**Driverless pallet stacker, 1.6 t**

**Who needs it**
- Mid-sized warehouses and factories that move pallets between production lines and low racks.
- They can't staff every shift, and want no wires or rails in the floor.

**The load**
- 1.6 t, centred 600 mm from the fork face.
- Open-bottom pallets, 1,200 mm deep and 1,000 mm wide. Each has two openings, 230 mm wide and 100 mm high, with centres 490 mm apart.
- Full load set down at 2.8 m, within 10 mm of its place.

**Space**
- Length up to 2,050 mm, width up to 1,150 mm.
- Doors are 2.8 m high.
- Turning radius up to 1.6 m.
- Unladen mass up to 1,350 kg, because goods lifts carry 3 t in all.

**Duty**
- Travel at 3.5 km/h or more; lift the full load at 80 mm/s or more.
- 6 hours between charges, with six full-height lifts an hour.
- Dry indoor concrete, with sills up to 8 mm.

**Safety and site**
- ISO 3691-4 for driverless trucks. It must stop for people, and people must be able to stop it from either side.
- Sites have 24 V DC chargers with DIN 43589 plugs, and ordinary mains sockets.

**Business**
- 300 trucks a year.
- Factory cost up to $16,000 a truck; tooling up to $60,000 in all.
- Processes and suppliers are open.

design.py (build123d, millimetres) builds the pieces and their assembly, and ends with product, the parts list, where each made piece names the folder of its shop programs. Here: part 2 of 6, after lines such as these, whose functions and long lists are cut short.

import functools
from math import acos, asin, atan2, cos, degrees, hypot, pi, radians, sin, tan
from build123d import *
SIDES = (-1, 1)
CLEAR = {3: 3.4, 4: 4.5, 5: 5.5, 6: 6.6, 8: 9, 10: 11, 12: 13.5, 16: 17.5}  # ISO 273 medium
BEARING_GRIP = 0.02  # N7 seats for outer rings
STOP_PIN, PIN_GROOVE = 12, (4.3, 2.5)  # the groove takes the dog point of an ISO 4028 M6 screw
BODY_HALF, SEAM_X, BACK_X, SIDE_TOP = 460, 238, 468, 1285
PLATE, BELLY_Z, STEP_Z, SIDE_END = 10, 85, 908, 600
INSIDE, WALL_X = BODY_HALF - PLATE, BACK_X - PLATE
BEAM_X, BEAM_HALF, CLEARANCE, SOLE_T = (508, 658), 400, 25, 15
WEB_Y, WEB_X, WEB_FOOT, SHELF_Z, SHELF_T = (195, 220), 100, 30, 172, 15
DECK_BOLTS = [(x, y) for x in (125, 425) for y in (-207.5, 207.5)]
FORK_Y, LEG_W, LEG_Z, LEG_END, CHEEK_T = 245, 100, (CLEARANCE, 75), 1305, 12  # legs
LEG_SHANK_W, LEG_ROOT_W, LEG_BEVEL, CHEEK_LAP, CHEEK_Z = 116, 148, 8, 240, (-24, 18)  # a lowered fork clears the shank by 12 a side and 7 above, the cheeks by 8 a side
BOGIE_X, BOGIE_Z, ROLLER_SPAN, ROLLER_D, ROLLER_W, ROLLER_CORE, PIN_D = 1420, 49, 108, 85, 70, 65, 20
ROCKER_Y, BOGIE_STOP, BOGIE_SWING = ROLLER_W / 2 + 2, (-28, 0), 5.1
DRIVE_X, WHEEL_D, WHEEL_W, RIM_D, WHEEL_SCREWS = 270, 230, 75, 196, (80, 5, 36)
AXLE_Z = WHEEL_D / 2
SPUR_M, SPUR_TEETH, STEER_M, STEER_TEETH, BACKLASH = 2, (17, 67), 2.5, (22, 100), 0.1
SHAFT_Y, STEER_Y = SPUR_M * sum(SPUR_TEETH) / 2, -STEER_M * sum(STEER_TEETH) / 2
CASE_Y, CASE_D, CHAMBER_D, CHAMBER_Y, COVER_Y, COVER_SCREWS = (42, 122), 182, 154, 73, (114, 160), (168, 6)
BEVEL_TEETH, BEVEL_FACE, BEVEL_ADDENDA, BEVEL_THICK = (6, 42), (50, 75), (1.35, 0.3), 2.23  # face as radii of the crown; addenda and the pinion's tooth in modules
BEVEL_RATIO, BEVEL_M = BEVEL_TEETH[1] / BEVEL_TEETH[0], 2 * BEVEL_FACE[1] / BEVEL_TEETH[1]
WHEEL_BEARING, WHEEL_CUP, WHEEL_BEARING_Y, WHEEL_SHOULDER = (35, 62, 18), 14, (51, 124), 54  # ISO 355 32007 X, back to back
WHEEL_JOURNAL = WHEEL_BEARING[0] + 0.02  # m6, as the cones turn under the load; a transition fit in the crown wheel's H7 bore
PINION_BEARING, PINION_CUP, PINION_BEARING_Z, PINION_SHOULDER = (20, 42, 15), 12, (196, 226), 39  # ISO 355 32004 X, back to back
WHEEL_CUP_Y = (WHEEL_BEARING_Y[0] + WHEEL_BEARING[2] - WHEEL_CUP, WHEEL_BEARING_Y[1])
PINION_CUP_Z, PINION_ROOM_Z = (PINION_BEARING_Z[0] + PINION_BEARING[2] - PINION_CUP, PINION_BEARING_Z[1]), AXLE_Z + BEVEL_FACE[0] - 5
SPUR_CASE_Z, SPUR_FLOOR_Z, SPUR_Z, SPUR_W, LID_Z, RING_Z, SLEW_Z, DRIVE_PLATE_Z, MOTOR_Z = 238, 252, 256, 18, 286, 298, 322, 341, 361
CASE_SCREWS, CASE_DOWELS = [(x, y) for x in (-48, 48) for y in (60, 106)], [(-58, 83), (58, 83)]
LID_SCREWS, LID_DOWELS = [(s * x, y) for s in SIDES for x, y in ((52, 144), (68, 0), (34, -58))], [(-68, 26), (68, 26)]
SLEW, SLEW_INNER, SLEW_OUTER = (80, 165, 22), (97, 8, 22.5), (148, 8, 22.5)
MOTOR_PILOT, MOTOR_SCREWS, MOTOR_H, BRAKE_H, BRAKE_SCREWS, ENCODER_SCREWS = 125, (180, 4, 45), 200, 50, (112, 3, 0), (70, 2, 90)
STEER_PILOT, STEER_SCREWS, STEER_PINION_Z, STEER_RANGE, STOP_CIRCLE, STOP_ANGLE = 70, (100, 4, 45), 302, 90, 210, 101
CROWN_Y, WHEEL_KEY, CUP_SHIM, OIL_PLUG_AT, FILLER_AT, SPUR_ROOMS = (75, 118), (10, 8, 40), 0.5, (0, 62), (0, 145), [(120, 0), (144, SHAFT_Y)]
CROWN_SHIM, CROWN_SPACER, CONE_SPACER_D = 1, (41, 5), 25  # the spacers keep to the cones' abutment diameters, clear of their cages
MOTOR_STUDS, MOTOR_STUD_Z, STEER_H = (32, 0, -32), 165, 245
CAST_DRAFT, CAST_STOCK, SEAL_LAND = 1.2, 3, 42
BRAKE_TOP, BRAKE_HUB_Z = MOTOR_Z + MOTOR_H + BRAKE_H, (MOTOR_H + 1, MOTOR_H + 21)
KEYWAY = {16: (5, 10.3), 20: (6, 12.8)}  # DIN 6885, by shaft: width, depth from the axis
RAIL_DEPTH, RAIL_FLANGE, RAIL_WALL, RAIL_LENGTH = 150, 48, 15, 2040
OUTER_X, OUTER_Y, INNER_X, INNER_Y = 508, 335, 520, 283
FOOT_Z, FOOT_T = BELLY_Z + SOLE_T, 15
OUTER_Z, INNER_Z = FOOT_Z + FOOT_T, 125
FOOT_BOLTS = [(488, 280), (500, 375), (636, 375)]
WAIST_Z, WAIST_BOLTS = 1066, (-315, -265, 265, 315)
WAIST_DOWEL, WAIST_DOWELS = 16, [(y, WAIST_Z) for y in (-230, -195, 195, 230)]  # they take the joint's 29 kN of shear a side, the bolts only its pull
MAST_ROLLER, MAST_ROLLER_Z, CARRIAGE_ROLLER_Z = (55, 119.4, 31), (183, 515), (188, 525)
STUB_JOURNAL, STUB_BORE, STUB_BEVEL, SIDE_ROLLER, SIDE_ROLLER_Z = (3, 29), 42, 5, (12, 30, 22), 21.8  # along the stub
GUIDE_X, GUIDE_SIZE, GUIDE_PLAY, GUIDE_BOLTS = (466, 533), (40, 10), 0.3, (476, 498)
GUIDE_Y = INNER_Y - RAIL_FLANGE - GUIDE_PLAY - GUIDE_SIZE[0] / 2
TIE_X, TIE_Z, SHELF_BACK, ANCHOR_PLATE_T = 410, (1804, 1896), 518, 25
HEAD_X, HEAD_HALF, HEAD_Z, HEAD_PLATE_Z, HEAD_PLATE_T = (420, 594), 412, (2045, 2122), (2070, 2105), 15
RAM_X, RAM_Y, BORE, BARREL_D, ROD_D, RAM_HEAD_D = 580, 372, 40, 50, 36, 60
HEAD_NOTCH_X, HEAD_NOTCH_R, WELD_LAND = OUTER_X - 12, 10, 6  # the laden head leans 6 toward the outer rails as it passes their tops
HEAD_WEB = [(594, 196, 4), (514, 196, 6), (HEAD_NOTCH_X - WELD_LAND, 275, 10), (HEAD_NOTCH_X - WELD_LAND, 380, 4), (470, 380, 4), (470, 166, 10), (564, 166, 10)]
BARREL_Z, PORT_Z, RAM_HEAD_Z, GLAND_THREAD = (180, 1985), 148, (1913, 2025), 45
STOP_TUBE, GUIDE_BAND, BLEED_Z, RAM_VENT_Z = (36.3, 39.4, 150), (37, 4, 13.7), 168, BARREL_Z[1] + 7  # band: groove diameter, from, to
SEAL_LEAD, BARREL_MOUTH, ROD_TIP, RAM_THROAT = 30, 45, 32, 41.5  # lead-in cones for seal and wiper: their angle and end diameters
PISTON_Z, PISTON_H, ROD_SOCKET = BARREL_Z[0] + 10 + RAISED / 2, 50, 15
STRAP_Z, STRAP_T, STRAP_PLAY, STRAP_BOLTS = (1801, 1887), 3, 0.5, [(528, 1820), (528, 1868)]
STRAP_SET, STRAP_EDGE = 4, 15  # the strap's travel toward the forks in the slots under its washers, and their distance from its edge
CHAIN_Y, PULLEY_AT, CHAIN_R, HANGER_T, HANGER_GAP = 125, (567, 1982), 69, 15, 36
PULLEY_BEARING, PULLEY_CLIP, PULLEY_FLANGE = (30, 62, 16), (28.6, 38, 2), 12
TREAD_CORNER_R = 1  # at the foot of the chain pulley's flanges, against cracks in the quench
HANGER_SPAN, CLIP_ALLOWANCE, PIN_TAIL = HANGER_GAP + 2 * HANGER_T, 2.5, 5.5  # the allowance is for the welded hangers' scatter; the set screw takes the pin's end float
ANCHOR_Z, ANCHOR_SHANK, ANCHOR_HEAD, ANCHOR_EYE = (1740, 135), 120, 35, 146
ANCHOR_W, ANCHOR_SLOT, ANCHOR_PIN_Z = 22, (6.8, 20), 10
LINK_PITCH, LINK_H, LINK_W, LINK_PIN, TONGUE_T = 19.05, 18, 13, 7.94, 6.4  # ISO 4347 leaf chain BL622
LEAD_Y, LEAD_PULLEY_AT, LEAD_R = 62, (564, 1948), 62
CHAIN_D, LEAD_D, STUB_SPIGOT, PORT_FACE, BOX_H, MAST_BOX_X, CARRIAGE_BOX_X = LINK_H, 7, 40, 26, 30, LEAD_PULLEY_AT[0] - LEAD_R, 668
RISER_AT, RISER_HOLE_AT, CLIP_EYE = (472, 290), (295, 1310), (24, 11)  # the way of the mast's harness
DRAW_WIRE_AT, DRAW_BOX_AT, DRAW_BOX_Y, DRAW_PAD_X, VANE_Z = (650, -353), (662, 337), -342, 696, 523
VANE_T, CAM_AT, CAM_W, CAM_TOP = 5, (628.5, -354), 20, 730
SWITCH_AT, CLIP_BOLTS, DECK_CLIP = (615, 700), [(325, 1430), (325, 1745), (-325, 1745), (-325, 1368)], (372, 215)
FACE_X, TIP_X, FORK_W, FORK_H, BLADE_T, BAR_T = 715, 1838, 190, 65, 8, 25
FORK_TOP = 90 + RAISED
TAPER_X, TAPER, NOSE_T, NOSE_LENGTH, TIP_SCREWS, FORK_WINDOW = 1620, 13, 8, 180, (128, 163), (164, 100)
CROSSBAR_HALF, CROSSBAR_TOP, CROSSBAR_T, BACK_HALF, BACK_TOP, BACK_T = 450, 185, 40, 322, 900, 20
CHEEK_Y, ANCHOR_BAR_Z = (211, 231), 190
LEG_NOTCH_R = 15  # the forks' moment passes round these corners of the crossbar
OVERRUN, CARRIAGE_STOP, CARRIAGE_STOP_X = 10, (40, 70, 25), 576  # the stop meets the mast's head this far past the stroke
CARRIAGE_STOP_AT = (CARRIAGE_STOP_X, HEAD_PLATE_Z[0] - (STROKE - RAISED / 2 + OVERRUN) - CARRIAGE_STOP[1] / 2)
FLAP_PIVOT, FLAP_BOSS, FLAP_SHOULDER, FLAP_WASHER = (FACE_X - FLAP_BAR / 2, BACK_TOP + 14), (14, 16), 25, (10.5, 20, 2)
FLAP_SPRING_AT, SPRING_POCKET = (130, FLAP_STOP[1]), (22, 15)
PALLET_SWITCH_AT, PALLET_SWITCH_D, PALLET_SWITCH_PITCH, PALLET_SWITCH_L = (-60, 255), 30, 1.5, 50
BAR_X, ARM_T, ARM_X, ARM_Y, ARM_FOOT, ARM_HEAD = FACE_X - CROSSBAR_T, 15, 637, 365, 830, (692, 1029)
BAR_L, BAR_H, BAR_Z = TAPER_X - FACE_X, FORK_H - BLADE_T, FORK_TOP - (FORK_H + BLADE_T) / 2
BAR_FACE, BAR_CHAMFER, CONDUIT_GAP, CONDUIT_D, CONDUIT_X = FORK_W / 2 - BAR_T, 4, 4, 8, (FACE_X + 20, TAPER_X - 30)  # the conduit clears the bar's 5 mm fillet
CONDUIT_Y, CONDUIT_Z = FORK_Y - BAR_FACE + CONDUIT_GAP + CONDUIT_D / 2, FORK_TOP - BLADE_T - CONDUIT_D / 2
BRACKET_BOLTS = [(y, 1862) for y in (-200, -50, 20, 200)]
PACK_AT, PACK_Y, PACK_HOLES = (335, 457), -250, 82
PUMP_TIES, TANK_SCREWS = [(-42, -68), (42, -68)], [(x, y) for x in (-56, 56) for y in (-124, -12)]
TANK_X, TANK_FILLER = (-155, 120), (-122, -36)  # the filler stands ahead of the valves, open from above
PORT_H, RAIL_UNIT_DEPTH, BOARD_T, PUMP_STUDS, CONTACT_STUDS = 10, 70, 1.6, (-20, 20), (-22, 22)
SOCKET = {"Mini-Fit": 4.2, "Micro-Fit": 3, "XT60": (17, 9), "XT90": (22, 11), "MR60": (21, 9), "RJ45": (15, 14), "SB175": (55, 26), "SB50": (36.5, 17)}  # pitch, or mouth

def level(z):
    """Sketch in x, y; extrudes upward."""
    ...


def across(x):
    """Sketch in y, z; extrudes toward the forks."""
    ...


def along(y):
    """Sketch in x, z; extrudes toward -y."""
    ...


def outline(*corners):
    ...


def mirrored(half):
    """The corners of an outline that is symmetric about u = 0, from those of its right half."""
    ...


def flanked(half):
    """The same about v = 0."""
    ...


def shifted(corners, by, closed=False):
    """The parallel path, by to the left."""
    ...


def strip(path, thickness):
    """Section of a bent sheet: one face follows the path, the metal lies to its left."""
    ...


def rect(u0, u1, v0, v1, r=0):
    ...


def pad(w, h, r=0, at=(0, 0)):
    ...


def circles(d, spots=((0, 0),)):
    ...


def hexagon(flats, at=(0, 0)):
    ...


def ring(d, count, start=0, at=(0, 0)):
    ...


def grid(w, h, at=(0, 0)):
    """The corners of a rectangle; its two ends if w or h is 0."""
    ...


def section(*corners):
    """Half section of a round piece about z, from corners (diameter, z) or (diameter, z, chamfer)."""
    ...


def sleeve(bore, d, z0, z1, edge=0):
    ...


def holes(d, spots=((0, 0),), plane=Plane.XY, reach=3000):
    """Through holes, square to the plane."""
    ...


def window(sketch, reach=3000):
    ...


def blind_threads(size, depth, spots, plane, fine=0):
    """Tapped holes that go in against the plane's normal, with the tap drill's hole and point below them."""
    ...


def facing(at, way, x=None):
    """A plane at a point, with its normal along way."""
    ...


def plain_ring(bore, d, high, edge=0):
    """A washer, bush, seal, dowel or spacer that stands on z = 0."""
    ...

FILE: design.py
def caster_wheel():
    with BuildPart() as wheel:
        revolve(section((15.1, -27.8), (36, -27.8), (40, -16), (84, -16), (88, -25), (98, -25), (98, 25), (88, 25), (84, 16), (40, 16), (36, 27.8), (15.1, 27.8)))
        revolve(sleeve(15.1, 24, -32.9, 32.9))
    return wheel.part


def tyre(core, d, width, edge):
    with BuildPart() as tread:
        revolve(section((core, -width / 2), (d, -width / 2, edge), (d, width / 2, edge), (core, width / 2)))
    return tread.part


# ---------------------------------------------------------------- legs and bogies

def make_leg():
    """It flares to its root, which keeps the weld's stress low. The shank's bevels lead the fork down, and make room for its conduit."""
    root, step, high, top = BEAM_X[1], BOGIE_X - CHEEK_LAP - 6, LEG_Z[1] - LEG_Z[0], LEG_SHANK_W / 2 - LEG_BEVEL
    half = [(root, LEG_ROOT_W / 2), (root + 3, LEG_ROOT_W / 2), (root + 3, LEG_SHANK_W / 2, 12), (step - 20, LEG_SHANK_W / 2), (step, LEG_W / 2), (LEG_END, LEG_W / 2)]
    with BuildPart() as leg:
        extrude(outline(*flanked(half)), high)
        extrude(Plane.YZ * outline(*mirrored([(top + high, 0), (top, high)])), LEG_END, mode=Mode.INTERSECT)
    return leg.part


def make_leg_cheek():
    low, high = CHEEK_Z
    with BuildPart() as cheek:
        extrude(outline((-CHEEK_LAP, low), (32, low, 10), (32, high, 10), (-CHEEK_LAP, high)), CHEEK_T)
        holes(PIN_D)
        holes(STOP_PIN, [BOGIE_STOP])
        holes(6, plane=facing((20, 0, CHEEK_T / 2), (1, 0, 0)), reach=14)
    return cheek.part


def roller_spots():
    return grid(ROLLER_SPAN, 0, (0, ROLLER_D / 2 - BOGIE_Z))


def make_rocker():
    end = ROLLER_SPAN / 2 + 22
    with BuildPart() as rocker:
        extrude(outline(*mirrored([(end, -26, 10), (end, 14, 10), (0, 25, 40)])), CHEEK_T)
        holes(23)  # for the wrapped bush
        holes(PIN_D, roller_spots())
        holes(STOP_PIN + 5.1, grid(2 * BOGIE_STOP[0], 0))  # the stop pin swings in one of these
        for side, (x, z) in zip(SIDES, roller_spots()):
            holes(6, plane=facing((x + side * 15, z, CHEEK_T / 2), (1, 0, 0)), reach=10)
    return rocker.part


def retained_pin(d, length):
    """With a groove in the middle of each cheek that holds it."""
    wide, deep = PIN_GROOVE
    with BuildPart() as pin:
        revolve(sleeve(0, d, 0, length, 1))
        for z in (CHEEK_T / 2, length - CHEEK_T / 2):
            revolve(sleeve(PIN_D - 2 * deep, PIN_D + 2, z - wide / 2, z + wide / 2), mode=Mode.SUBTRACT)
    return pin.part


def make_roller_axle():
    return retained_pin(PIN_D - 0.02, ROLLER_W + 4 + 2 * CHEEK_T)


def make_bogie_pin():
    return retained_pin(PIN_D - 0.04, LEG_W + 2 * CHEEK_T)


def make_roller_core():
    half, seat = ROLLER_W / 2, 47 - BEARING_GRIP
    with BuildPart() as core:  # seats for two 6204 bearings
        revolve(section((seat, -half, 0.5), (ROLLER_CORE, -half), (ROLLER_CORE, half), (seat, half, 0.5), (seat, half - 14), (41, half - 14), (41, 14 - half), (seat, 14 - half)))
    return core.part


def make_roller_tyre():
    return tyre(ROLLER_CORE, ROLLER_D, ROLLER_W, 3)


# ---------------------------------------------------------------- drive and steering unit

def gear_outline(module, teeth):
    """Involute teeth of 20 degrees, the first on +x."""
    pitch, angle = module * teeth / 2, radians(20)
    base, tip, root = pitch * cos(angle), pitch + module, pitch - 1.25 * module

    def half_tooth(r):
        roll = acos(min(base / r, 1))
        return (pi * module / 2 - BACKLASH) / (2 * pitch) + tan(angle) - angle - tan(roll) + roll

    def point(r, turn):
        return Vector(r * cos(turn), r * sin(turn))

    start, edges = max(base, root), []
    radii = (start, (start + tip) / 2, tip)
    for k in range(teeth):
        middle = 2 * pi * k / teeth
        for side in SIDES:
            edges.append(Edge.make_three_point_arc(*[point(r, middle + side * half_tooth(r)) for r in radii]))
            if start > root:
                edges.append(Edge.make_line(*[point(r, middle + side * half_tooth(start)) for r in (root, start)]))
        edges.append(Edge.make_three_point_arc(*[point(tip, middle + side * half_tooth(tip)) for side in (-1, 0, 1)]))
        edges.append(Edge.make_line(point(root, middle + half_tooth(start)), point(root, middle + 2 * pi / teeth - half_tooth(start))))
    face = Face(Wire.combine(edges)[0])
    return face if face.normal_at().Z > 0 else -face


def keyed_gear(module, teeth, width, bore):
    key, depth = KEYWAY[bore]
    with BuildPart() as gear:
        extrude(gear_outline(module, teeth), width)
        revolve(section((0, 0), (bore + 1, 0), (bore, 0.5), (bore, width - 0.5), (bore + 1, width), (0, width)), mode=Mode.SUBTRACT)
        window(rect(0, depth, -key / 2, key / 2))
    return gear.part


def fitted_key(shaft, z, length):
    """The key that comes in a bought shaft."""
    key, depth = KEYWAY[shaft]
    extrude(level(z) * rect(0, depth - 0.3, -key / 2, key / 2), length)


def make_motor_pinion():
    return keyed_gear(SPUR_M, SPUR_TEETH[0], SPUR_W + 3, 16)


def make_spur_gear():
    return keyed_gear(SPUR_M, SPUR_TEETH[1], SPUR_W, 20)


def make_steering_pinion():
    return keyed_gear(STEER_M, STEER_TEETH[0], 20, 20)


def make_ring_gear():
    boss = SLEW_Z - RING_Z
    with BuildPart() as gear:
        extrude(gear_outline(STEER_M, STEER_TEETH[1]), boss - 2)
        revolve(section((0, -3), (69.96, -3, 0.5), (69.96, 0), (114, 0), (114, boss), (SLEW[0] - 0.04, boss), (SLEW[0] - 0.04, boss + 4, 0.5), (0, boss + 4)))
        holes(50)
        holes(CLEAR[6], ring(*SLEW_INNER))
        holes(STOP_PIN, [(STOP_CIRCLE / 2, 0)])
    return gear.part


def cast_block(corners, face, back, stock):
    """A casting's outside, which narrows from its parting face to its back; stock stands on the face."""
    with BuildPart() as block:
        loft([level(z) * outline(*shifted(corners, (face - z) * tan(radians(CAST_DRAFT)), True)) for z in (back, face + stock)], ruled=True)
        fillet(block.edges().group_by(Axis.Z)[0], 3)
    return block.part


def bevel_case_block(stock=0):
    r, top = CASE_D / 2, SPUR_CASE_Z - AXLE_Z + CAST_STOCK + 1
    return cast_block(mirrored([(70, -top, 3), (r + 1, -45, 100), (r + 1, r, r)]), CASE_Y[1], CASE_Y[0], stock)


def wheel_bore():
    """Crown wheel chamber and the cup's shoulder, as (diameter, place on the wheel's axis)."""
    return [(CHAMBER_D + 2, CASE_Y[1]), (CHAMBER_D, CASE_Y[1] - 1), (CHAMBER_D, CHAMBER_Y), (WHEEL_SHOULDER, CHAMBER_Y), (WHEEL_SHOULDER, WHEEL_CUP_Y[0] + WHEEL_CUP)]


def make_bevel_case():
    """z is the wheel's axis, and -y points up."""
    top = facing((0, AXLE_Z - SPUR_CASE_Z, 0), (0, -1, 0))
    block, cup, seat = bevel_case_block(), PINION_BEARING[1], WHEEL_BEARING[1] - BEARING_GRIP
    with BuildPart() as case:
        add(block)
        split(bisect_by=top, keep=Keep.BOTTOM)
        revolve(section((0, CASE_Y[1]), *wheel_bore(), (seat, WHEEL_CUP_Y[0] + WHEEL_CUP), (seat, CASE_Y[0] + 0.5), (seat + 1, CASE_Y[0]), (0, CASE_Y[0])), mode=Mode.SUBTRACT)
        bore, depth, floor = top.location * Pos(0, SHAFT_Y), PINION_CUP_Z[0] - CUP_SHIM - SPUR_CASE_Z, PINION_ROOM_Z - SPUR_CASE_Z
        revolve(bore * section((0, 0), (cup + 1, 0), (cup, -0.5), (cup, depth), (PINION_SHOULDER, depth), (PINION_SHOULDER, floor), (0, floor)), Axis.Z.located(bore), mode=Mode.SUBTRACT)
        blind_threads(6, 13, ring(*COVER_SCREWS), level(CASE_Y[1]))
        blind_threads(8, 17, CASE_SCREWS, top)
        extrude(top * circles(6, CASE_DOWELS), -11, mode=Mode.SUBTRACT)
    return case.part


def make_bevel_cover():
    (inner, outer), face, spigot, seat = COVER_Y, CASE_Y[1], CHAMBER_D - 0.06, WHEEL_BEARING[1] - BEARING_GRIP
    with BuildPart() as cover:
        revolve(section((seat, outer, 0.5), (seat, WHEEL_CUP_Y[1]), (WHEEL_SHOULDER, WHEEL_CUP_Y[1]), (WHEEL_SHOULDER, inner), (spigot, inner, 0.8), (spigot, inner + 2.5), (CHAMBER_D - 3.2, inner + 2.5),
                        (CHAMBER_D - 3.2, inner + 5.3), (spigot, inner + 5.3), (spigot, face), (CASE_D, face), (CASE_D, face + 10, 1), (82, face + 10), (82, outer, 2)))
        holes(CLEAR[6], ring(*COVER_SCREWS))
        holes(10, [OIL_PLUG_AT])
    return cover.part


def spur_case_corners():
    return mirrored([(86, -76, 76), (86, SHAFT_Y + 86, 84)])


def spur_case_block(stock=0):
    return cast_block(spur_case_corners(), LID_Z - SPUR_CASE_Z, 0, stock)


def make_spur_case():
    block, floor = spur_case_block(), SPUR_FLOOR_Z - SPUR_CASE_Z
    with BuildPart() as case:
        add(block)
        for d, y in SPUR_ROOMS:
            extrude(level(floor) * circles(d, [(0, y)]), 50, mode=Mode.SUBTRACT)
        holes(PINION_SHOULDER, [(0, SHAFT_Y)])
        holes(CLEAR[8], CASE_SCREWS)
        extrude(level(floor) * circles(15, CASE_SCREWS), -8, mode=Mode.SUBTRACT)
        holes(CLEAR[6], LID_SCREWS)
        holes(6, CASE_DOWELS)
        extrude(level(LID_Z - SPUR_CASE_Z) * circles(6, LID_DOWELS), -11, mode=Mode.SUBTRACT)
    return case.part


def make_gearbox_lid():
    with BuildPart() as lid:
        extrude(outline(*spur_case_corners()), RING_Z - LID_Z)
        holes(70)
        holes(CLEAR[6], ring(*SLEW_INNER))
        holes(6, LID_SCREWS + LID_DOWELS)
        holes(10, [FILLER_AT])
    return lid.part


def steering_stops():
    return [ring(STOP_CIRCLE, 1, side * STOP_ANGLE)[0] for side in SIDES]


def make_drive_plate():
    thick = MOTOR_Z - DRIVE_PLATE_Z
    with BuildPart() as plate:
        extrude(rect(WEB_X - DRIVE_X, WALL_X - 10 - DRIVE_X, -228, 228, 12), thick)
        holes(MOTOR_PILOT)
        holes(STEER_PILOT, [(0, STEER_Y)])
        holes(30, [FILLER_AT])  # for a socket and a funnel
        extrude(circles(SLEW[1] + 0.04), SLEW_Z + SLEW[2] - DRIVE_PLATE_Z, mode=Mode.SUBTRACT)
        holes(CLEAR[6], ring(*SLEW_OUTER))
        extrude(level(thick) * circles(11, ring(*SLEW_OUTER)), -7, mode=Mode.SUBTRACT)
        holes(8, ring(*MOTOR_SCREWS))
        holes(6, ring(*STEER_SCREWS, (0, STEER_Y)) + [(x - DRIVE_X, y) for x, y in post_screws()])
        holes(STOP_PIN, steering_stops())
        holes(CLEAR[12], [(x - DRIVE_X, y) for x, y in DECK_BOLTS])
    return plate.part


def make_wheel_shaft():
    seat, end = WHEEL_JOURNAL, WHEEL_BEARING_Y[1] + WHEEL_BEARING[2] - 0.5
    with BuildPart() as shaft:
        revolve(section((0, -4), (39.96, -4, 1), (39.96, 8), (102, 8, 0.5), (102, 22, 1), (SEAL_LAND, 22), (SEAL_LAND, WHEEL_BEARING_Y[0], 0.8), (seat, WHEEL_BEARING_Y[0]), (seat, end, 1), (0, end)))
        fillet(shaft.edges().filter_by(GeomType.CIRCLE).filter_by_position(Axis.Z, WHEEL_BEARING_Y[0] - 0.1, WHEEL_BEARING_Y[0] + 0.1).sort_by(SortBy.RADIUS)[0], 1)
        holes(10, ring(*WHEEL_SCREWS))
        blind_threads(10, 25, [(0, 0)], level(end))
        extrude(across(seat / 2 - 5) * wheel_key_outline(), 10, mode=Mode.SUBTRACT)
    return shaft.part


def wheel_key_outline():
    wide, _, long = WHEEL_KEY
    return pad(wide, long + wide, wide / 2, (0, sum(CROWN_Y) / 2))  # seat for DIN 6885 B


def wheel_key():
    with BuildPart() as key:
        extrude(across(WHEEL_JOURNAL / 2 - 5) * pad(WHEEL_KEY[0], WHEEL_KEY[2], at=(0, sum(CROWN_Y) / 2)), WHEEL_KEY[1])
    return key.part


def make_crown_spacer():
    return plain_ring(WHEEL_BEARING[0] + 0.1, *CROWN_SPACER, 0.3)


def make_cone_spacer():
    return plain_ring(20.2, CONE_SPACER_D, PINION_BEARING_Z[1] - PINION_BEARING_Z[0] - PINION_BEARING[2], 0.4)


def make_cup_spacer():
    return plain_ring(36, 41.8, PINION_CUP_Z[1] - PINION_CUP_Z[0] - PINION_CUP, 0.4)


def make_gear_spacer():
    return plain_ring(20.2, 28, SPUR_Z - PINION_BEARING_Z[1] - PINION_BEARING[2], 0.4)


def make_wheel_hub():
    half = WHEEL_W / 2
    with BuildPart() as hub:
        revolve(section((40, -8, 0.5), (160, -8), (170, -half), (RIM_D, -half), (RIM_D, half), (170, half), (160, 8), (40, 8, 0.5)))
        holes(CLEAR[10], ring(*WHEEL_SCREWS))
    return hub.part


def make_drive_tyre():
    return tyre(RIM_D, WHEEL_D, WHEEL_W, 5)


def bevel_cones(k):
    """Root, pitch and tip cone of the pinion (0) or the crown wheel (1), as angles from its axis."""
    pitch, distance = atan2(BEVEL_TEETH[k], BEVEL_TEETH[1 - k]), hypot(*BEVEL_TEETH) / 2
    return pitch - atan2(BEVEL_ADDENDA[1 - k] + 0.2, distance), pitch, pitch + atan2(BEVEL_ADDENDA[k], distance)


def bevel_gaps(k, apex, start):
    """Cuts the involute tooth gaps of a bevel gear that opens along +z; the spiral teeth are drawn straight."""
    (root, pitch, tip), teeth = bevel_cones(k), BEVEL_TEETH[k]
    base, outer = asin(sin(pitch) * cos(radians(20))), BEVEL_M * hypot(*BEVEL_TEETH) / 2
    gap = (BEVEL_THICK if k else pi - BEVEL_THICK) + BACKLASH / BEVEL_M

    def involute(cone):
        cone = max(cone, base)
        return acos(cos(cone) / cos(base)) / sin(base) - acos(tan(base) / tan(cone))

    def point(cone, side, distance):
        turn = side * (gap / teeth + involute(cone) - involute(pitch))
        ray = Vector(sin(cone) * cos(turn), sin(cone) * sin(turn), cos(cone))
        return ray * (distance / ray.dot(Vector(sin(pitch), 0, cos(pitch))))

    def profile(distance):
        foot = max(base, root)
        a, b = ([point(foot + (tip - foot) * n / 5, side, distance) for n in range(7)] for side in SIDES)
        floor = [point(root, side, distance) for side in SIDES[::-1] if root < base]
        return Wire([Edge.make_spline(a), *Wire.make_polygon([a[-1], point(2 * tip - foot, 0, distance), b[-1]], False).edges(), Edge.make_spline(b[::-1]), *Wire.make_polygon([b[0], *floor, a[0]], False).edges()])

    cutter = Solid.make_loft([profile(0.6 * outer), profile(1.05 * outer)], ruled=True)
    add([Pos(0, 0, apex) * Rot(0, 0, start + 360 * n / teeth) * cutter for n in range(teeth)], mode=Mode.SUBTRACT)


def crown_wheel():
    (toe, heel), rise, back = BEVEL_FACE, 1 / tan(bevel_cones(1)[2]), COVER_Y[0] - 4
    with BuildPart() as crown:
        revolve(section((WHEEL_JOURNAL, CROWN_Y[0]), (50, CROWN_Y[0]), (60, CHAMBER_Y + 7), (60, SHAFT_Y + 13), (2 * toe, SHAFT_Y + 13), (2 * toe, SHAFT_Y + toe * rise), (2 * heel, SHAFT_Y + heel * rise),
                        (2 * heel, back, 3), (50, back), (50, CROWN_Y[1]), (WHEEL_JOURNAL, CROWN_Y[1])))
        window(rect(0, 20.8, -5, 5))
        bevel_gaps(1, SHAFT_Y, -90)
    return crown.part


def spur_key():
    with BuildPart() as key:
        extrude(across(6.5) * pad(6, 16, at=(0, SPUR_Z + 8.5)), 6)
    return key.part


def bevel_pinion():
    end, (toe, heel), flare = SPUR_Z + SPUR_W - 0.5, BEVEL_FACE, 2 * tan(bevel_cones(0)[2])
    with BuildPart() as pinion:
        revolve(section((0, AXLE_Z + toe), (toe * flare, AXLE_Z + toe), (heel * flare, AXLE_Z + heel), (27, AXLE_Z + heel + 2), (27, PINION_BEARING_Z[0]), (20, PINION_BEARING_Z[0]), (20, end, 0.5), (0, end)))
        extrude(across(6.5) * rect(-3, 3, SPUR_Z - 2.5, end + 5, 3), 6, mode=Mode.SUBTRACT)
        extrude(level(end) * circles(8), -20, mode=Mode.SUBTRACT)
        bevel_gaps(0, AXLE_Z, 180 / BEVEL_TEETH[0])
    return pinion.part


def slewing_ring(bore, d, screws):
    with BuildPart() as race:
        revolve(sleeve(bore, d, 0, SLEW[2], 0.6))
        holes(6, ring(*screws))
    return race.part


def socket(kind, plane):
    """A stud for a ring terminal, or a shroud for a plug; its seat or mouth stands PORT_H off the plane."""
    family, _, size = kind.partition(" ")
    if family == "ring":
        extrude(plane * circles(18), PORT_H)
        extrude(plane * circles(int(size[1:])), PORT_H + 12)
        return
    mouth = SOCKET[family] if not size else [SOCKET[family] * int(n) + 2 for n in size.split("x")[::-1]]
    extrude(plane * (pad(mouth[0] + 3, mouth[1] + 3) - pad(*mouth)), PORT_H)
    extrude(plane * pad(mouth[0] - 4, 2), PORT_H - 1)  # contact carrier

def traction_stator():
    with BuildPart() as motor:
        revolve(section((26, -4), (MOTOR_PILOT - 0.04, -4, 0.5), (MOTOR_PILOT - 0.04, 0), (198, 0), (198, 12), (150, 12), (150, 35), (156, 35), (156, 170), (150, 170), (150, MOTOR_H, 4),
                        (25.1, MOTOR_H), (25.1, 165.1), (91, 165.1), (91, 34.9), (25.1, 34.9), (25.1, 0)))
        holes(CLEAR[8], ring(*MOTOR_SCREWS))
        extrude(level(MOTOR_H) * circles(6, ring(*BRAKE_SCREWS)), -14, mode=Mode.SUBTRACT)
        extrude(across(-60) * pad(100, 36, 4, (0, MOTOR_STUD_Z)), -30)
        for y in MOTOR_STUDS:
            socket("ring M8", facing((-90, y, MOTOR_STUD_Z), (-1, 0, 0)))
    return motor.part


def traction_rotor():
    seat, (hub, clip) = SPUR_Z - MOTOR_Z, BRAKE_HUB_Z
    with BuildPart() as rotor:
        revolve(section((0, seat - 3), (16, seat - 3, 0.4), (16, seat - 1.1), (15.2, seat - 1.1), (15.2, seat), (16, seat), (16, seat + SPUR_W + 3), (25, seat + SPUR_W + 3), (25, 35), (90, 35), (90, 165), (25, 165),
                        (25, hub), (20, hub), (20, clip), (19, clip), (19, clip + 1.3), (20, clip + 1.3), (20, MOTOR_H + BRAKE_H - 5), (10, MOTOR_H + BRAKE_H - 5), (10, MOTOR_H + BRAKE_H + 18), (0, MOTOR_H + BRAKE_H + 18)))
        fitted_key(16, seat + 2, SPUR_W - 2)
        fitted_key(20, hub + 1, clip - hub - 2)
    return rotor.part


def traction_brake():
    with BuildPart() as brake:
        revolve(section((40.2, 0), (128, 0), (128, 6), (100, 6), (100, 14), (128, 14), (128, BRAKE_H, 1), (21, BRAKE_H), (21, 25), (40.2, 25)))
        extrude(circles(11, ring(*BRAKE_SCREWS)), 14)
        holes(CLEAR[6], ring(*BRAKE_SCREWS))
        extrude(level(BRAKE_H) * circles(4, ring(*ENCODER_SCREWS)), -10, mode=Mode.SUBTRACT)
    return brake.part


def brake_hub():
    key, depth = KEYWAY[20]
    with BuildPart() as hub:
        revolve(sleeve(20, 40, *BRAKE_HUB_Z))
        window(rect(0, depth, -key / 2, key / 2))
    return hub.part


def traction_encoder():
    with BuildPart() as encoder:
        extrude(pad(16, 82, 7), 3)
        revolve(sleeve(0, 56, 0, 30, 1))
        extrude(circles(10.4), 22, mode=Mode.SUBTRACT)
        holes(CLEAR[4], ring(*ENCODER_SCREWS))
    return encoder.part


def steering_motor():
    with BuildPart() as motor:
        extrude(pad(92, 92, 10), 12)
        revolve(section((0, -6), (STEER_PILOT - 0.04, -6, 0.5), (STEER_PILOT - 0.04, 0), (82, 0), (82, 95, 2), (76, 95), (76, 215), (66, 215), (66, STEER_H, 3), (0, STEER_H)))
        extrude(level(-6) * circles(25.1), 46, mode=Mode.SUBTRACT)
        holes(CLEAR[6], ring(*STEER_SCREWS))
        socket("MR60", facing((14, 0, STEER_H), (0, 0, 1), (0, 1, 0)))
        socket("Micro-Fit 2x4", facing((-16, 0, STEER_H), (0, 0, 1), (0, 1, 0)))
    return motor.part


def steering_shaft():
    seat = STEER_PINION_Z - MOTOR_Z
    with BuildPart() as shaft:
        revolve(section((0, seat - 3), (20, seat - 3, 0.4), (20, seat - 1.3), (19, seat - 1.3), (19, seat), (20, seat), (20, seat + 20), (25, seat + 20), (25, 39.9), (0, 39.9)))
        fitted_key(20, seat + 2, 16)
    return shaft.part


# ---------------------------------------------------------------- mast

def rail():
    """Rolled mast channel: its back lies on y = 0, its flanges point to +y. Without its root radii."""
    half = RAIL_DEPTH / 2
    with BuildPart() as channel:
        extrude(outline(*mirrored([(half, 0), (half, RAIL_FLANGE), (half - RAIL_WALL, RAIL_FLANGE), (half - RAIL_WALL, RAIL_WALL)])), RAIL_LENGTH)
    return channel.part


def outer_rail(side, more=()):
    middle = OUTER_X + RAIL_DEPTH / 2
    with BuildPart() as channel:
        add(rail())
        for size, spots in ((10, STRAP_BOLTS), *more):
            holes(size, [(side * (middle - x), z - OUTER_Z) for x, z in spots], Plane.XZ)
        clips = [(OUTER_Y - side * y, side * (z - OUTER_Z)) for y, z in CLIP_BOLTS if y * side > 0]
        blind_threads(6, 12, clips, facing((side * RAIL_DEPTH / 2, 0, 0), (side, 0, 0)))  # into the web, clear of the rollers' track
    return channel.part


def draw_box_screws():
    return grid(0, 100, (DRAW_PAD_X, DRAW_BOX_AT[1]))


def make_near_outer_rail():
    return outer_rail(-1, [(5, grid(0, 40, SWITCH_AT))])


def make_far_outer_rail():
    return outer_rail(1)


def inner_rail(side):
    with BuildPart() as channel:
        add(rail())
        holes(STUB_SPIGOT, [(side * (INNER_X - OUTER_X), z - INNER_Z) for z in MAST_ROLLER_Z], Plane.XZ)
    return channel.part


def make_near_inner_rail():
    return inner_rail(-1)


def make_far_inner_rail():
    return inner_rail(1)


def make_roller_stub():
    """Its spigot ends flush with the rail's running face; the weld fills the bevel round it, and is ground level."""
    (collar, end), journal, spigot = STUB_JOURNAL, MAST_ROLLER[0] + 0.02, STUB_SPIGOT - 0.2
    with BuildPart() as stub:
        revolve(section((0, -RAIL_WALL), (spigot, -RAIL_WALL, STUB_BEVEL), (spigot, 0), (63, 0), (63, collar), (journal, collar), (journal, end, 1), (STUB_BORE, end, 0.5), (STUB_BORE, 6), (0, 6)))
    return stub.part


def mast_roller():
    """Its outer edge clears the channel's root radius."""
    bore, d, width = MAST_ROLLER
    with BuildPart() as roller:
        revolve(section((bore + 8.7, 0.5), (d, 0.5, 1), (d, width, 3), (bore + 8.7, width)))
    return roller.part


def side_roller_holder():
    """Pressed into the stub; its flange keeps the mast roller on."""
    (pin, d, width), seat = SIDE_ROLLER, STUB_JOURNAL[1] + 1
    with BuildPart() as holder:
        revolve(section((0, 10), (STUB_BORE + 0.04, 10, 0.5), (STUB_BORE + 0.04, seat), (61, seat), (61, seat + 4, 1), (0, seat + 4)))
        window(pad(width + 0.2, d + 1))
        extrude(Plane.YZ * circles(pin, [(0, SIDE_ROLLER_Z)]), width / 2 + 1, both=True)
    return holder.part


def side_roller():
    pin, d, width = SIDE_ROLLER
    return tyre(pin + 0.06, d, width, 1)


def make_mast_guide():
    """Bears on the edge of an inner rail's flange, at the top of the outer mast."""
    with BuildPart() as guide:
        extrude(pad(*GUIDE_SIZE), GUIDE_X[1] - GUIDE_X[0])
        holes(CLEAR[8], [(0, x - GUIDE_X[0]) for x in GUIDE_BOLTS], Plane.XZ)
    return guide.part


def guide_bolts():
    return [(x, side * GUIDE_Y) for side in SIDES for x in GUIDE_BOLTS]


def make_mast_foot():
    with BuildPart() as foot:
        extrude(rect(BACK_X + 3, BEAM_X[1] + 6, 260, BEAM_HALF + 2, 8), FOOT_T)
        holes(CLEAR[12], FOOT_BOLTS)
        holes(20.5, [(RAM_X, RAM_Y)])
        holes(6, [(RAM_X, FOOT_T / 2)], along(RAM_Y + 20), reach=15)
        holes(5, [(DRAW_WIRE_AT[0], -DRAW_WIRE_AT[1])])
    return foot.part


def make_waist_tie():
    with BuildPart() as tie:
        extrude(pad(OUTER_X - BACK_X, 60), OUTER_Y, both=True)
        holes(12, [(0, y) for y in WAIST_BOLTS], Plane.YZ)
        holes(WAIST_DOWEL, [(0, y) for y, _ in WAIST_DOWELS], Plane.YZ)
    return tie.part


def tie_path():
    return flanked([(OUTER_X, OUTER_Y), (TIE_X, OUTER_Y, 30)])


def make_upper_tie():
    with BuildPart() as tie:
        extrude(level(TIE_Z[0]) * strip(tie_path(), PLATE), TIE_Z[1] - TIE_Z[0])
        holes(CLEAR[6], BRACKET_BOLTS, Plane.YZ)
    return tie.part


def box_screws(x):
    return grid(0, 56, (x, LEAD_Y))


def make_anchor_shelf():
    with BuildPart() as shelf:
        extrude(outline(*flanked([(SHELF_BACK, 200), (OUTER_X, 220), *shifted(tie_path(), PLATE)[:2]])), ANCHOR_PLATE_T)
        holes(CLEAR[16], grid(0, 2 * CHAIN_Y, (PULLEY_AT[0] - CHAIN_R, 0)))
        holes(32, [RISER_AT])
        blind_threads(6, 14, box_screws(MAST_BOX_X), level(ANCHOR_PLATE_T))
        holes(8, guide_bolts())
    return shelf.part


def make_switch_vane():
    with BuildPart() as vane:
        extrude(outline((FACE_X, -BACK_HALF), (700, -392, 8), (664, -392, 8), (664, -368, 4), (626, -368, 3), (626, -340, 3), (676, -340, 3), (676, -BACK_HALF)), VANE_T)
    return vane.part


def make_switch_cam():
    """Faces the mast switch for as long as the forks are low."""
    with BuildPart() as cam:
        extrude(pad(VANE_T, CAM_W), CAM_TOP - VANE_Z - VANE_T)
    return cam.part


def make_encoder_pad():
    with BuildPart() as block:
        extrude(pad(20, 20), 58, both=True)
        holes(5, [(0, z - DRAW_BOX_AT[1]) for _, z in draw_box_screws()], Plane.XZ)
    return block.part


def mast_switch():
    with BuildPart() as switch:
        extrude(pad(14, 54, 3), 4)
        extrude(pad(14, 26, 2), 30)
        holes(CLEAR[5], grid(0, 40))
    return switch.part


def cable_clip():
    """Bolted down at the origin; the bundle runs along y."""
    with BuildPart() as clip:
        extrude(rect(-10, CLIP_EYE[0], -8, 8, 2), 2)
        extrude(Plane.XZ * circles(2 * CLIP_EYE[1], [CLIP_EYE]), 8, both=True)
        holes(16, [CLIP_EYE], Plane.XZ)
        holes(CLEAR[6])
    return clip.part


def make_lower_tie():
    with BuildPart() as tie:
        extrude(pad(2 * (INNER_Y - RAIL_FLANGE), 80), RAIL_WALL)
    return tie.part


def head_path():
    return flanked([(HEAD_X[1], HEAD_HALF), (HEAD_X[0], HEAD_HALF, 50)])


def make_head_band():
    with BuildPart() as band:
        extrude(level(HEAD_Z[0]) * strip(head_path(), PLATE), HEAD_Z[1] - HEAD_Z[0])
    return band.part


def make_head_plate():
    """Notched round the outer rails and the carriage's cheeks."""
    notch = [(600, CHEEK_Y[0] - 9, 6), (INNER_X, CHEEK_Y[0] - 9, 6), (INNER_X, INNER_Y - 2), (HEAD_NOTCH_X, INNER_Y - 2, HEAD_NOTCH_R), (HEAD_NOTCH_X, OUTER_Y + 5, HEAD_NOTCH_R), (612, OUTER_Y + 5, 4), (612, 384, 4)]
    with BuildPart() as plate:
        extrude(outline(*flanked([*notch, *shifted(head_path(), PLATE)[:2]])), HEAD_PLATE_T)
        holes(CLEAR[12], grid(0, 2 * RAM_Y, (RAM_X, 0)))
    return plate.part


def make_head_web():
    """Closes the two head plates and the band to a box above the pulleys."""
    with BuildPart() as web:
        extrude(outline(*flanked(HEAD_WEB)), HEAD_PLATE_Z[1] - HEAD_PLATE_Z[0] - HEAD_PLATE_T)
    return web.part


def make_head_spacer():
    return plain_ring(14, 30, HEAD_PLATE_Z[1] - HEAD_PLATE_Z[0] - HEAD_PLATE_T)


def make_pulley_hanger():
    x, z = PULLEY_AT
    with BuildPart() as hanger:
        extrude(outline((x - 45, HEAD_PLATE_Z[0]), (x - 45, z - 30, 20), (x, z - 60, 15), (x + 35, z - 60, 15), (x + 35, z + 30), (x + 28, HEAD_PLATE_Z[0])), HANGER_T)
        holes(PULLEY_BEARING[0], [PULLEY_AT])
        holes(10, [LEAD_PULLEY_AT])
        holes(6, plane=facing((x + 24, z, HANGER_T / 2), (1, 0, 0)), reach=14)
    return hanger.part


def make_chain_pulley():
    """The chain's plates bear on a hardened tread. They run 10 under the mast's head, and can't pass between it and the flanges."""
    tread, half, seat = 2 * CHAIN_R - LINK_H, HANGER_GAP / 2 - 1, PULLEY_BEARING[1] - BEARING_GRIP
    rib, rim = half - PULLEY_BEARING[2], tread + 2 * PULLEY_FLANGE
    with BuildPart() as pulley:  # seats for two 6206 bearings
        revolve(section((seat, -half, 0.5), (rim, -half, 1), (rim, 5 - half), (tread, 5 - half), (tread, half - 5), (rim, half - 5), (rim, half, 1), (seat, half, 0.5), (seat, rib), (50, rib), (50, -rib), (seat, -rib)))
        fillet([edge for edge in pulley.edges().filter_by(GeomType.CIRCLE) if abs(2 * edge.radius - tread) < 0.01], TREAD_CORNER_R)
    return pulley.part


def make_pulley_pin():
    d, length = PULLEY_BEARING[0] - 0.02, HANGER_SPAN + CLIP_ALLOWANCE
    with BuildPart() as pin:
        revolve(section((0, -length - PIN_TAIL), (d, -length - PIN_TAIL, 1), (d, 0), (40, 0), (40, 4, 1), (0, 4)))
        revolve(sleeve(PULLEY_CLIP[0], 40, -length - PULLEY_CLIP[2] - 0.3, -length - 0.15), mode=Mode.SUBTRACT)
    return pin.part


def make_chain_anchor():
    """A clevis round the leaf chain's last inner link; the cross hole in the shank takes the pin that keeps the nuts on."""
    top = ANCHOR_SHANK + ANCHOR_HEAD
    with BuildPart() as anchor:
        revolve(section((0, 0), (16, 0, 1.5), (16, ANCHOR_SHANK), (26, ANCHOR_SHANK), (26, top, 1), (0, top)))
        for side in SIDES:
            extrude(level(top) * pad(40, 12, at=(0, side * (ANCHOR_W / 2 + 6))), -24, mode=Mode.SUBTRACT)
        extrude(level(top) * pad(40, ANCHOR_SLOT[0]), -ANCHOR_SLOT[1], mode=Mode.SUBTRACT)
        holes(8, [(0, ANCHOR_EYE)], Plane.XZ)
        holes(4, [(0, ANCHOR_PIN_Z)], Plane.XZ)
    return anchor.part


def chain_link():
    """The chain's last inner link, about its open eye; the next link's outer plates lie on its other pin."""
    with BuildPart() as link:
        extrude(Plane.XZ * pad(LINK_H, LINK_PITCH + LINK_H, LINK_H / 2, (0, LINK_PITCH / 2)), TONGUE_T / 2, both=True)
        extrude(Plane.XZ * circles(LINK_H, [(0, LINK_PITCH)]), LINK_W / 2, both=True)
        holes(8, plane=Plane.XZ)
    return link.part


def chain_pin():
    groove = -ANCHOR_W - 0.2
    with BuildPart() as pin:
        revolve(section((0, groove - 2.5), (LINK_PIN, groove - 2.5, 0.5), (LINK_PIN, groove - 0.74), (6, groove - 0.74), (6, groove), (LINK_PIN, groove), (LINK_PIN, 0), (12, 0), (12, 2, 0.5), (0, 2)))
    return pin.part


def make_lead_pulley():
    tread, rim = 2 * LEAD_R - LEAD_D, 2 * LEAD_R + 10
    with BuildPart() as pulley:
        revolve(section((12.2, -11.7, 0.5), (rim, -11.7, 1), (rim, -4), (tread, -4), (tread, 4), (rim, 4), (rim, 9.7, 1), (24, 9.7), (24, 27.7, 0.5), (12.2, 27.7, 0.5)))
    return pulley.part


def draw_wire_encoder():
    """Stands on z = 0; the wire leaves along -y."""
    screws = [(x - DRAW_BOX_AT[0], z - DRAW_BOX_AT[1]) for x, z in draw_box_screws()]
    with BuildPart() as encoder:
        extrude(pad(20, 116, 4, (screws[0][0], 0)), 4)
        extrude(pad(72, 80, 5), 50)
        revolve(sleeve(0, 66, 50, 62, 3))
        extrude(level(50) * circles(7, grid(58, 66)), 3)
        holes(CLEAR[5], screws)
    return encoder.part


def wire_eye():
    with BuildPart() as eye:
        revolve(section((0, -10), (5, -10), (5, 0), (10, 0), (10, 5), (4, 14), (0, 14)))
    return eye.part


# ---------------------------------------------------------------- lift cylinders and power pack

def make_cylinder_base():
    top, port = BARREL_Z[0] - OUTER_Z, PORT_Z - OUTER_Z
    with BuildPart() as base:
        revolve(section((0, -12), (20, -12, 1), (20, 0), (RAM_HEAD_D, 0, 1), (RAM_HEAD_D, top), (BORE - 0.2, top), (BORE - 0.2, top + 10, 1), (0, top + 10)))
        extrude(across(-PORT_FACE) * pad(60, 30, at=(0, port)), -10, mode=Mode.SUBTRACT)
        revolve(section((0, port - 8.4), (8, port - 6), (8, top + 10), (0, top + 10)), mode=Mode.SUBTRACT)
        blind_threads(12, 20, [(0, 0)], facing((-PORT_FACE, 0, port), (-1, 0, 0)), fine=1.5)  # ISO 9974-1 port M12 x 1.5
        bleed = facing((RAM_HEAD_D / 2, 0, BLEED_Z - OUTER_Z), (1, 0, 0))
        blind_threads(8, 10, [(0, 0)], bleed)
        holes(3, plane=bleed, reach=RAM_HEAD_D / 2)
    return base.part


def lead_in(end_d, d, z):
    """The cone from an end face at z down to the sealing diameter."""
    return [(end_d, z), (d, z - abs(end_d - d) / 2 / tan(radians(SEAL_LEAD)))]


def make_cylinder_barrel():
    """The bore, which the piston's seal and guide band run on, is honed from end to end."""
    length = BARREL_Z[1] - BARREL_Z[0]
    with BuildPart() as barrel:
        revolve(section((BORE, 0), (BARREL_D, 0), (BARREL_D, length), *lead_in(BARREL_MOUTH, BORE, length)))
    return barrel.part


def make_cylinder_head():
    """Its throat is wider than the piston's seal and narrower than the barrel's mouth, so the seal meets only the barrel's cone. The cross hole vents the rod side through a filter."""
    high, floor = RAM_HEAD_Z[1] - RAM_HEAD_Z[0], BARREL_Z[1] - RAM_HEAD_Z[0]
    with BuildPart() as head:
        revolve(section((BARREL_D + 0.2, 0, 0.5), (RAM_HEAD_D, 0, 1), (RAM_HEAD_D, high, 1), (GLAND_THREAD, high), (GLAND_THREAD, floor + 4), (RAM_THROAT + 1, floor + 4), (RAM_THROAT, floor + 2), (RAM_THROAT, floor), (BARREL_D + 0.2, floor)))
        holes(5, [(0, RAM_VENT_Z - RAM_HEAD_Z[0])], across(RAM_HEAD_D / 2), reach=12)
    return head.part


def make_cylinder_gland():
    with BuildPart() as gland:
        revolve(section((ROD_D + 0.1, -30, 0.2), (GLAND_THREAD, -30, 1.2), (GLAND_THREAD, -4), (GLAND_THREAD - 2.4, -4), (GLAND_THREAD - 2.4, 0), (56, 0), (56, 8, 1), (44, 8, 0.4), (44, 3), (ROD_D + 0.1, 3)))
        extrude(level(8) * circles(3, ring(50, 2, 90)), -4, mode=Mode.SUBTRACT)  # for a pin spanner
    return gland.part


def make_piston_rod():
    length = HEAD_PLATE_Z[0] - (PISTON_Z + PISTON_H - ROD_SOCKET)
    with BuildPart() as rod:
        revolve(section((0, 0), (0, length), *lead_in(ROD_TIP, ROD_D, length), (ROD_D, 0)))
        blind_threads(12, 24, [(0, 0)], level(length))
        blind_threads(12, 24, [(0, 0)], facing((0, 0, 0), (0, 0, -1)))
    return rod.part


def make_piston():
    d, floor = BORE - 0.3, PISTON_H - ROD_SOCKET
    with BuildPart() as piston:
        revolve(section((13, 19.5), (22.4, 19.5), (22.4, 18), (30, 18, 0.5), (30, 26), (d, 26, 0.5), (d, PISTON_H, 0.2), (ROD_D + 0.1, PISTON_H, 0.2), (ROD_D + 0.1, floor), (13, floor)))
    return piston.part


def make_seal_keeper():
    """Carries the guide band, in the oil; its spigot is the inner wall of the O-ring's groove."""
    groove, low, high = GUIDE_BAND
    with BuildPart() as keeper:
        revolve(section((20, 0), (BORE - 1, 0, 1), (BORE - 1, 18, 0.5), (17, 18), (17, 19.4), (13, 19.4), (13, 14), (20, 14)))
        revolve(sleeve(groove, BORE, low, high), mode=Mode.SUBTRACT)
    return keeper.part


def make_stop_tube():
    """Keeps piston and gland apart at full stroke, and the seal below the head's weld."""
    return plain_ring(*STOP_TUBE)


def bleed_screw():
    with BuildPart() as screw:
        revolve(section((0, -15.3), (2, -15.3), (6, -13.3), (6, -9), (8, -8), (8, 2), (5, 7), (5, 11), (6.5, 12), (5, 15), (0, 15)))
        extrude(level(2) * hexagon(10), 5)
    return screw.part


def vent_filter():
    with BuildPart() as vent:
        revolve(section((0, -5), (5, -5, 0.5), (5, 0), (7, 0), (7, 6, 1), (0, 6)))
        extrude(hexagon(8), 3)
    return vent.part


def cable_tie():
    with BuildPart() as tie:
        revolve(sleeve(BARREL_D, BARREL_D + 2, 0, 2.5))
        extrude(level(-1) * pad(5, 5, 1, (-BARREL_D / 2 - 3, 0)), 4.5)
    return tie.part


def strap_path():
    r, foot, start = BARREL_D / 2 + STRAP_PLAY, OUTER_Y - RAM_Y, STRAP_BOLTS[0][0] - RAM_X - STRAP_SET - STRAP_EDGE
    return [(start, foot), (-r, foot, 2 * STRAP_T), (-r, r, r), (r, r, r), (r, -6)]


def make_cylinder_strap():
    """Braces the extended ram against buckling. Its bolts are tightened with half the rated load on the lowered forks, once the mast's lean has moved it along its slots."""
    with BuildPart() as strap:
        extrude(strip(strap_path(), STRAP_T), (STRAP_Z[1] - STRAP_Z[0]) / 2, both=True)
        for x, z in STRAP_BOLTS:
            window(Plane.XZ * pad(CLEAR[10] + STRAP_SET, CLEAR[10], CLEAR[10] / 2, (x - RAM_X - STRAP_SET / 2, z - sum(STRAP_Z) / 2)))
    return strap.part


def make_cylinder_saddle():
    """Closes the strap toward the rail, so that the barrel is held on all four sides."""
    with BuildPart() as saddle:
        extrude(rect(-19, 19, OUTER_Y - RAM_Y, -BARREL_D / 2 - STRAP_PLAY), 5, both=True)
    return saddle.part


def burst_valve():
    """Screws in along -z; the hose leaves along +x."""
    with BuildPart() as valve:
        extrude(circles(12), -12)
        extrude(hexagon(19), 28)
        extrude(Plane.YZ * circles(15, [(0, 18)]), 30)
        extrude(level(-12) * circles(6), 32, mode=Mode.SUBTRACT)
        extrude(Plane.YZ * circles(5, [(0, 18)]), 30, mode=Mode.SUBTRACT)
    return valve.part


def bulkhead_tee():
    with BuildPart() as tee:
        extrude(hexagon(27), 6)
        extrude(circles(18), 29)
        extrude(circles(20), -22)
        extrude(circles(15), -30)
        extrude(Plane.YZ * circles(15, [(0, 20)]), 30, both=True)
    return tee.part


def panel_nut(thread, flats, high):
    with BuildPart() as nut:
        extrude(hexagon(flats), high)
        holes(thread)
    return nut.part


def pack_manifold():
    """The mounting face is y = 0, its two holes at z = 0."""
    with BuildPart() as block:
        extrude(rect(-65, 65, -135, 0, 4), 19, both=True)
        extrude(Plane.XZ * circles(10, grid(PACK_HOLES, 0)), 18, mode=Mode.SUBTRACT)
        extrude(level(19) * circles(6, PUMP_TIES), -15, mode=Mode.SUBTRACT)
        holes(CLEAR[6], TANK_SCREWS)
        extrude(Plane.XZ * hexagon(22), -20)  # G3/8 pressure port
        extrude(across(-65) * pad(38, 32, 4, (-90, 0)), -55)  # lowering solenoid
        extrude(across(-65) * hexagon(22, (-40, 0)), -14)  # check valve
        extrude(across(65) * hexagon(22, (-50, 0)), 32)  # relief valve
        extrude(across(65) * hexagon(22, (-90, 0)), 10)  # flow valve
    return block.part


def pack_tank():
    with BuildPart() as tank:
        extrude(level(-50) * rect(*TANK_X, -136, -1), -207)
        fillet(tank.edges(), 14)
        extrude(level(-50) * circles(122, [(0, -68)]), 31)
        extrude(level(-19) * rect(-65, 65, -135, -1, 4), -14)
        extrude(level(-19) * circles(6, TANK_SCREWS), -14, mode=Mode.SUBTRACT)
        extrude(level(-50) * circles(36, [TANK_FILLER]), 30)  # breather cap with dipstick
        for x in (-45, 45):
            extrude(along(-133) * pad(45, 100, 8, (x, -160)), 5, mode=Mode.SUBTRACT)
    return tank.part


def pump_motor():
    with BuildPart() as motor:
        extrude(level(19) * circles(114, [(0, -68)]), 170)
        chamfer(motor.edges().sort_by(Axis.Z)[-1], 6)
        extrude(level(140) * rect(-36, 36, -30, -8, 3), 34)
        holes(CLEAR[6], PUMP_TIES)
        for x in PUMP_STUDS:
            socket("ring M8", facing((x, -8, 157), (0, 1, 0)))
    return motor.part


# ---------------------------------------------------------------- carriage and forks

def make_crossbar():
    low, under, inner = FORK_TOP - FORK_H, FORK_TOP - BLADE_T, FORK_W / 2 - BAR_T
    with BuildPart() as bar:  # notched over the legs
        extrude(outline(*mirrored([(FORK_Y - inner, low), (FORK_Y - inner, under, LEG_NOTCH_R), (FORK_Y + inner, under, LEG_NOTCH_R), (FORK_Y + inner, low), (CROSSBAR_HALF, low, 4), (CROSSBAR_HALF, CROSSBAR_TOP, 50)])), CROSSBAR_T)
    return bar.part


def make_carriage_plate():
    with BuildPart() as plate:
        extrude(rect(-BACK_HALF, BACK_HALF, CROSSBAR_TOP, BACK_TOP), BACK_T)
        window(rect(-185, 185, 350, 550, 30))
        window(rect(-280, 280, 620, 845, 30))
        holes(PALLET_SWITCH_D, [PALLET_SWITCH_AT])
        holes(FLAP_BOSS[0] + 2, flap_stops())
        extrude(level(BACK_T) * circles(SPRING_POCKET[0], flap_springs()), -SPRING_POCKET[1], mode=Mode.SUBTRACT)
    return plate.part


def make_carriage_cheek():
    with BuildPart() as cheek:
        extrude(outline((552, 118, 25), (BAR_X, 118), (BAR_X, CROSSBAR_TOP), (FACE_X - BACK_T, CROSSBAR_TOP), (FACE_X - BACK_T, 600), (552, 565, 25)), CHEEK_Y[1] - CHEEK_Y[0])
        holes(20, [(FACE_X - BACK_T, DRAW_BOX_AT[1])])  # for the height encoder's lead
        holes(STUB_SPIGOT, [(INNER_X + RAIL_DEPTH / 2, z) for z in CARRIAGE_ROLLER_Z])
        holes(10, carriage_stop_bolts(CARRIAGE_STOP_AT))
    return cheek.part


def carriage_stop_bolts(at=(0, 0)):
    return grid(0, 36, at)


def make_carriage_stop():
    with BuildPart() as block:
        extrude(pad(*CARRIAGE_STOP[:2], 2), CARRIAGE_STOP[2])
        holes(CLEAR[10], carriage_stop_bolts())
    return block.part


def make_anchor_bar():
    with BuildPart() as bar:
        extrude(rect(610, FACE_X - BACK_T, -CHEEK_Y[0], CHEEK_Y[0]), ANCHOR_PLATE_T)
        holes(CLEAR[16], grid(0, 2 * CHAIN_Y, (PULLEY_AT[0] + CHAIN_R, 0)))
        holes(14, grid(0, 2 * CONDUIT_Y, (668, 0)))
        blind_threads(5, 12, box_screws(CARRIAGE_BOX_X), level(ANCHOR_PLATE_T))
    return bar.part


def fork_plan():
    tip = FORK_W / 2 - (TIP_X - TAPER_X) * tan(radians(TAPER))
    return flanked([(FACE_X, -FORK_W / 2), (TAPER_X, -FORK_W / 2), (TIP_X, -tip, 45)])


def make_fork_blade():
    with BuildPart() as blade:
        extrude(outline(*fork_plan()), BLADE_T)
        window(pad(*FORK_WINDOW, 10, (BOGIE_X, 0)))
    return blade.part


def make_fork_bar():
    """Its inner face is z = 0. The lower chamfer leads the fork over the leg; the upper one takes the root of the blade's fillet weld."""
    with BuildPart() as bar:
        extrude(rect(0, BAR_L, -BAR_H / 2, BAR_H / 2), -BAR_T)
        chamfer(bar.edges().filter_by(Axis.X).group_by(Axis.Z)[-1], BAR_CHAMFER)
    return bar.part


def make_fork_nose():
    deep, root = BLADE_T - FORK_H, NOSE_T * tan(radians(TAPER))
    with BuildPart() as nose:
        extrude(outline((root, 0), (root, deep), (22, deep, 6), (66, -35, 20), (NOSE_LENGTH, -24), (NOSE_LENGTH, 0)), NOSE_T / 2, both=True)
        holes(CLEAR[5], [(s, -12) for s in TIP_SCREWS])
    return nose.part


def nose_plane(side):
    """The middle plane of a fork's nose plate, from the fork's centre line."""
    return Plane(Pos(TAPER_X, side * FORK_W / 2, FORK_TOP - BLADE_T) * Rot(0, 0, -side * TAPER) * Pos(0, -side * NOSE_T / 2) * Plane.XZ.location)


def tip_screw_seats():
    return [Plane(nose_plane(side).from_local_coords((s, -12, -side * NOSE_T / 2)), z_dir=nose_plane(side).z_dir * -side) for side in SIDES for s in TIP_SCREWS]
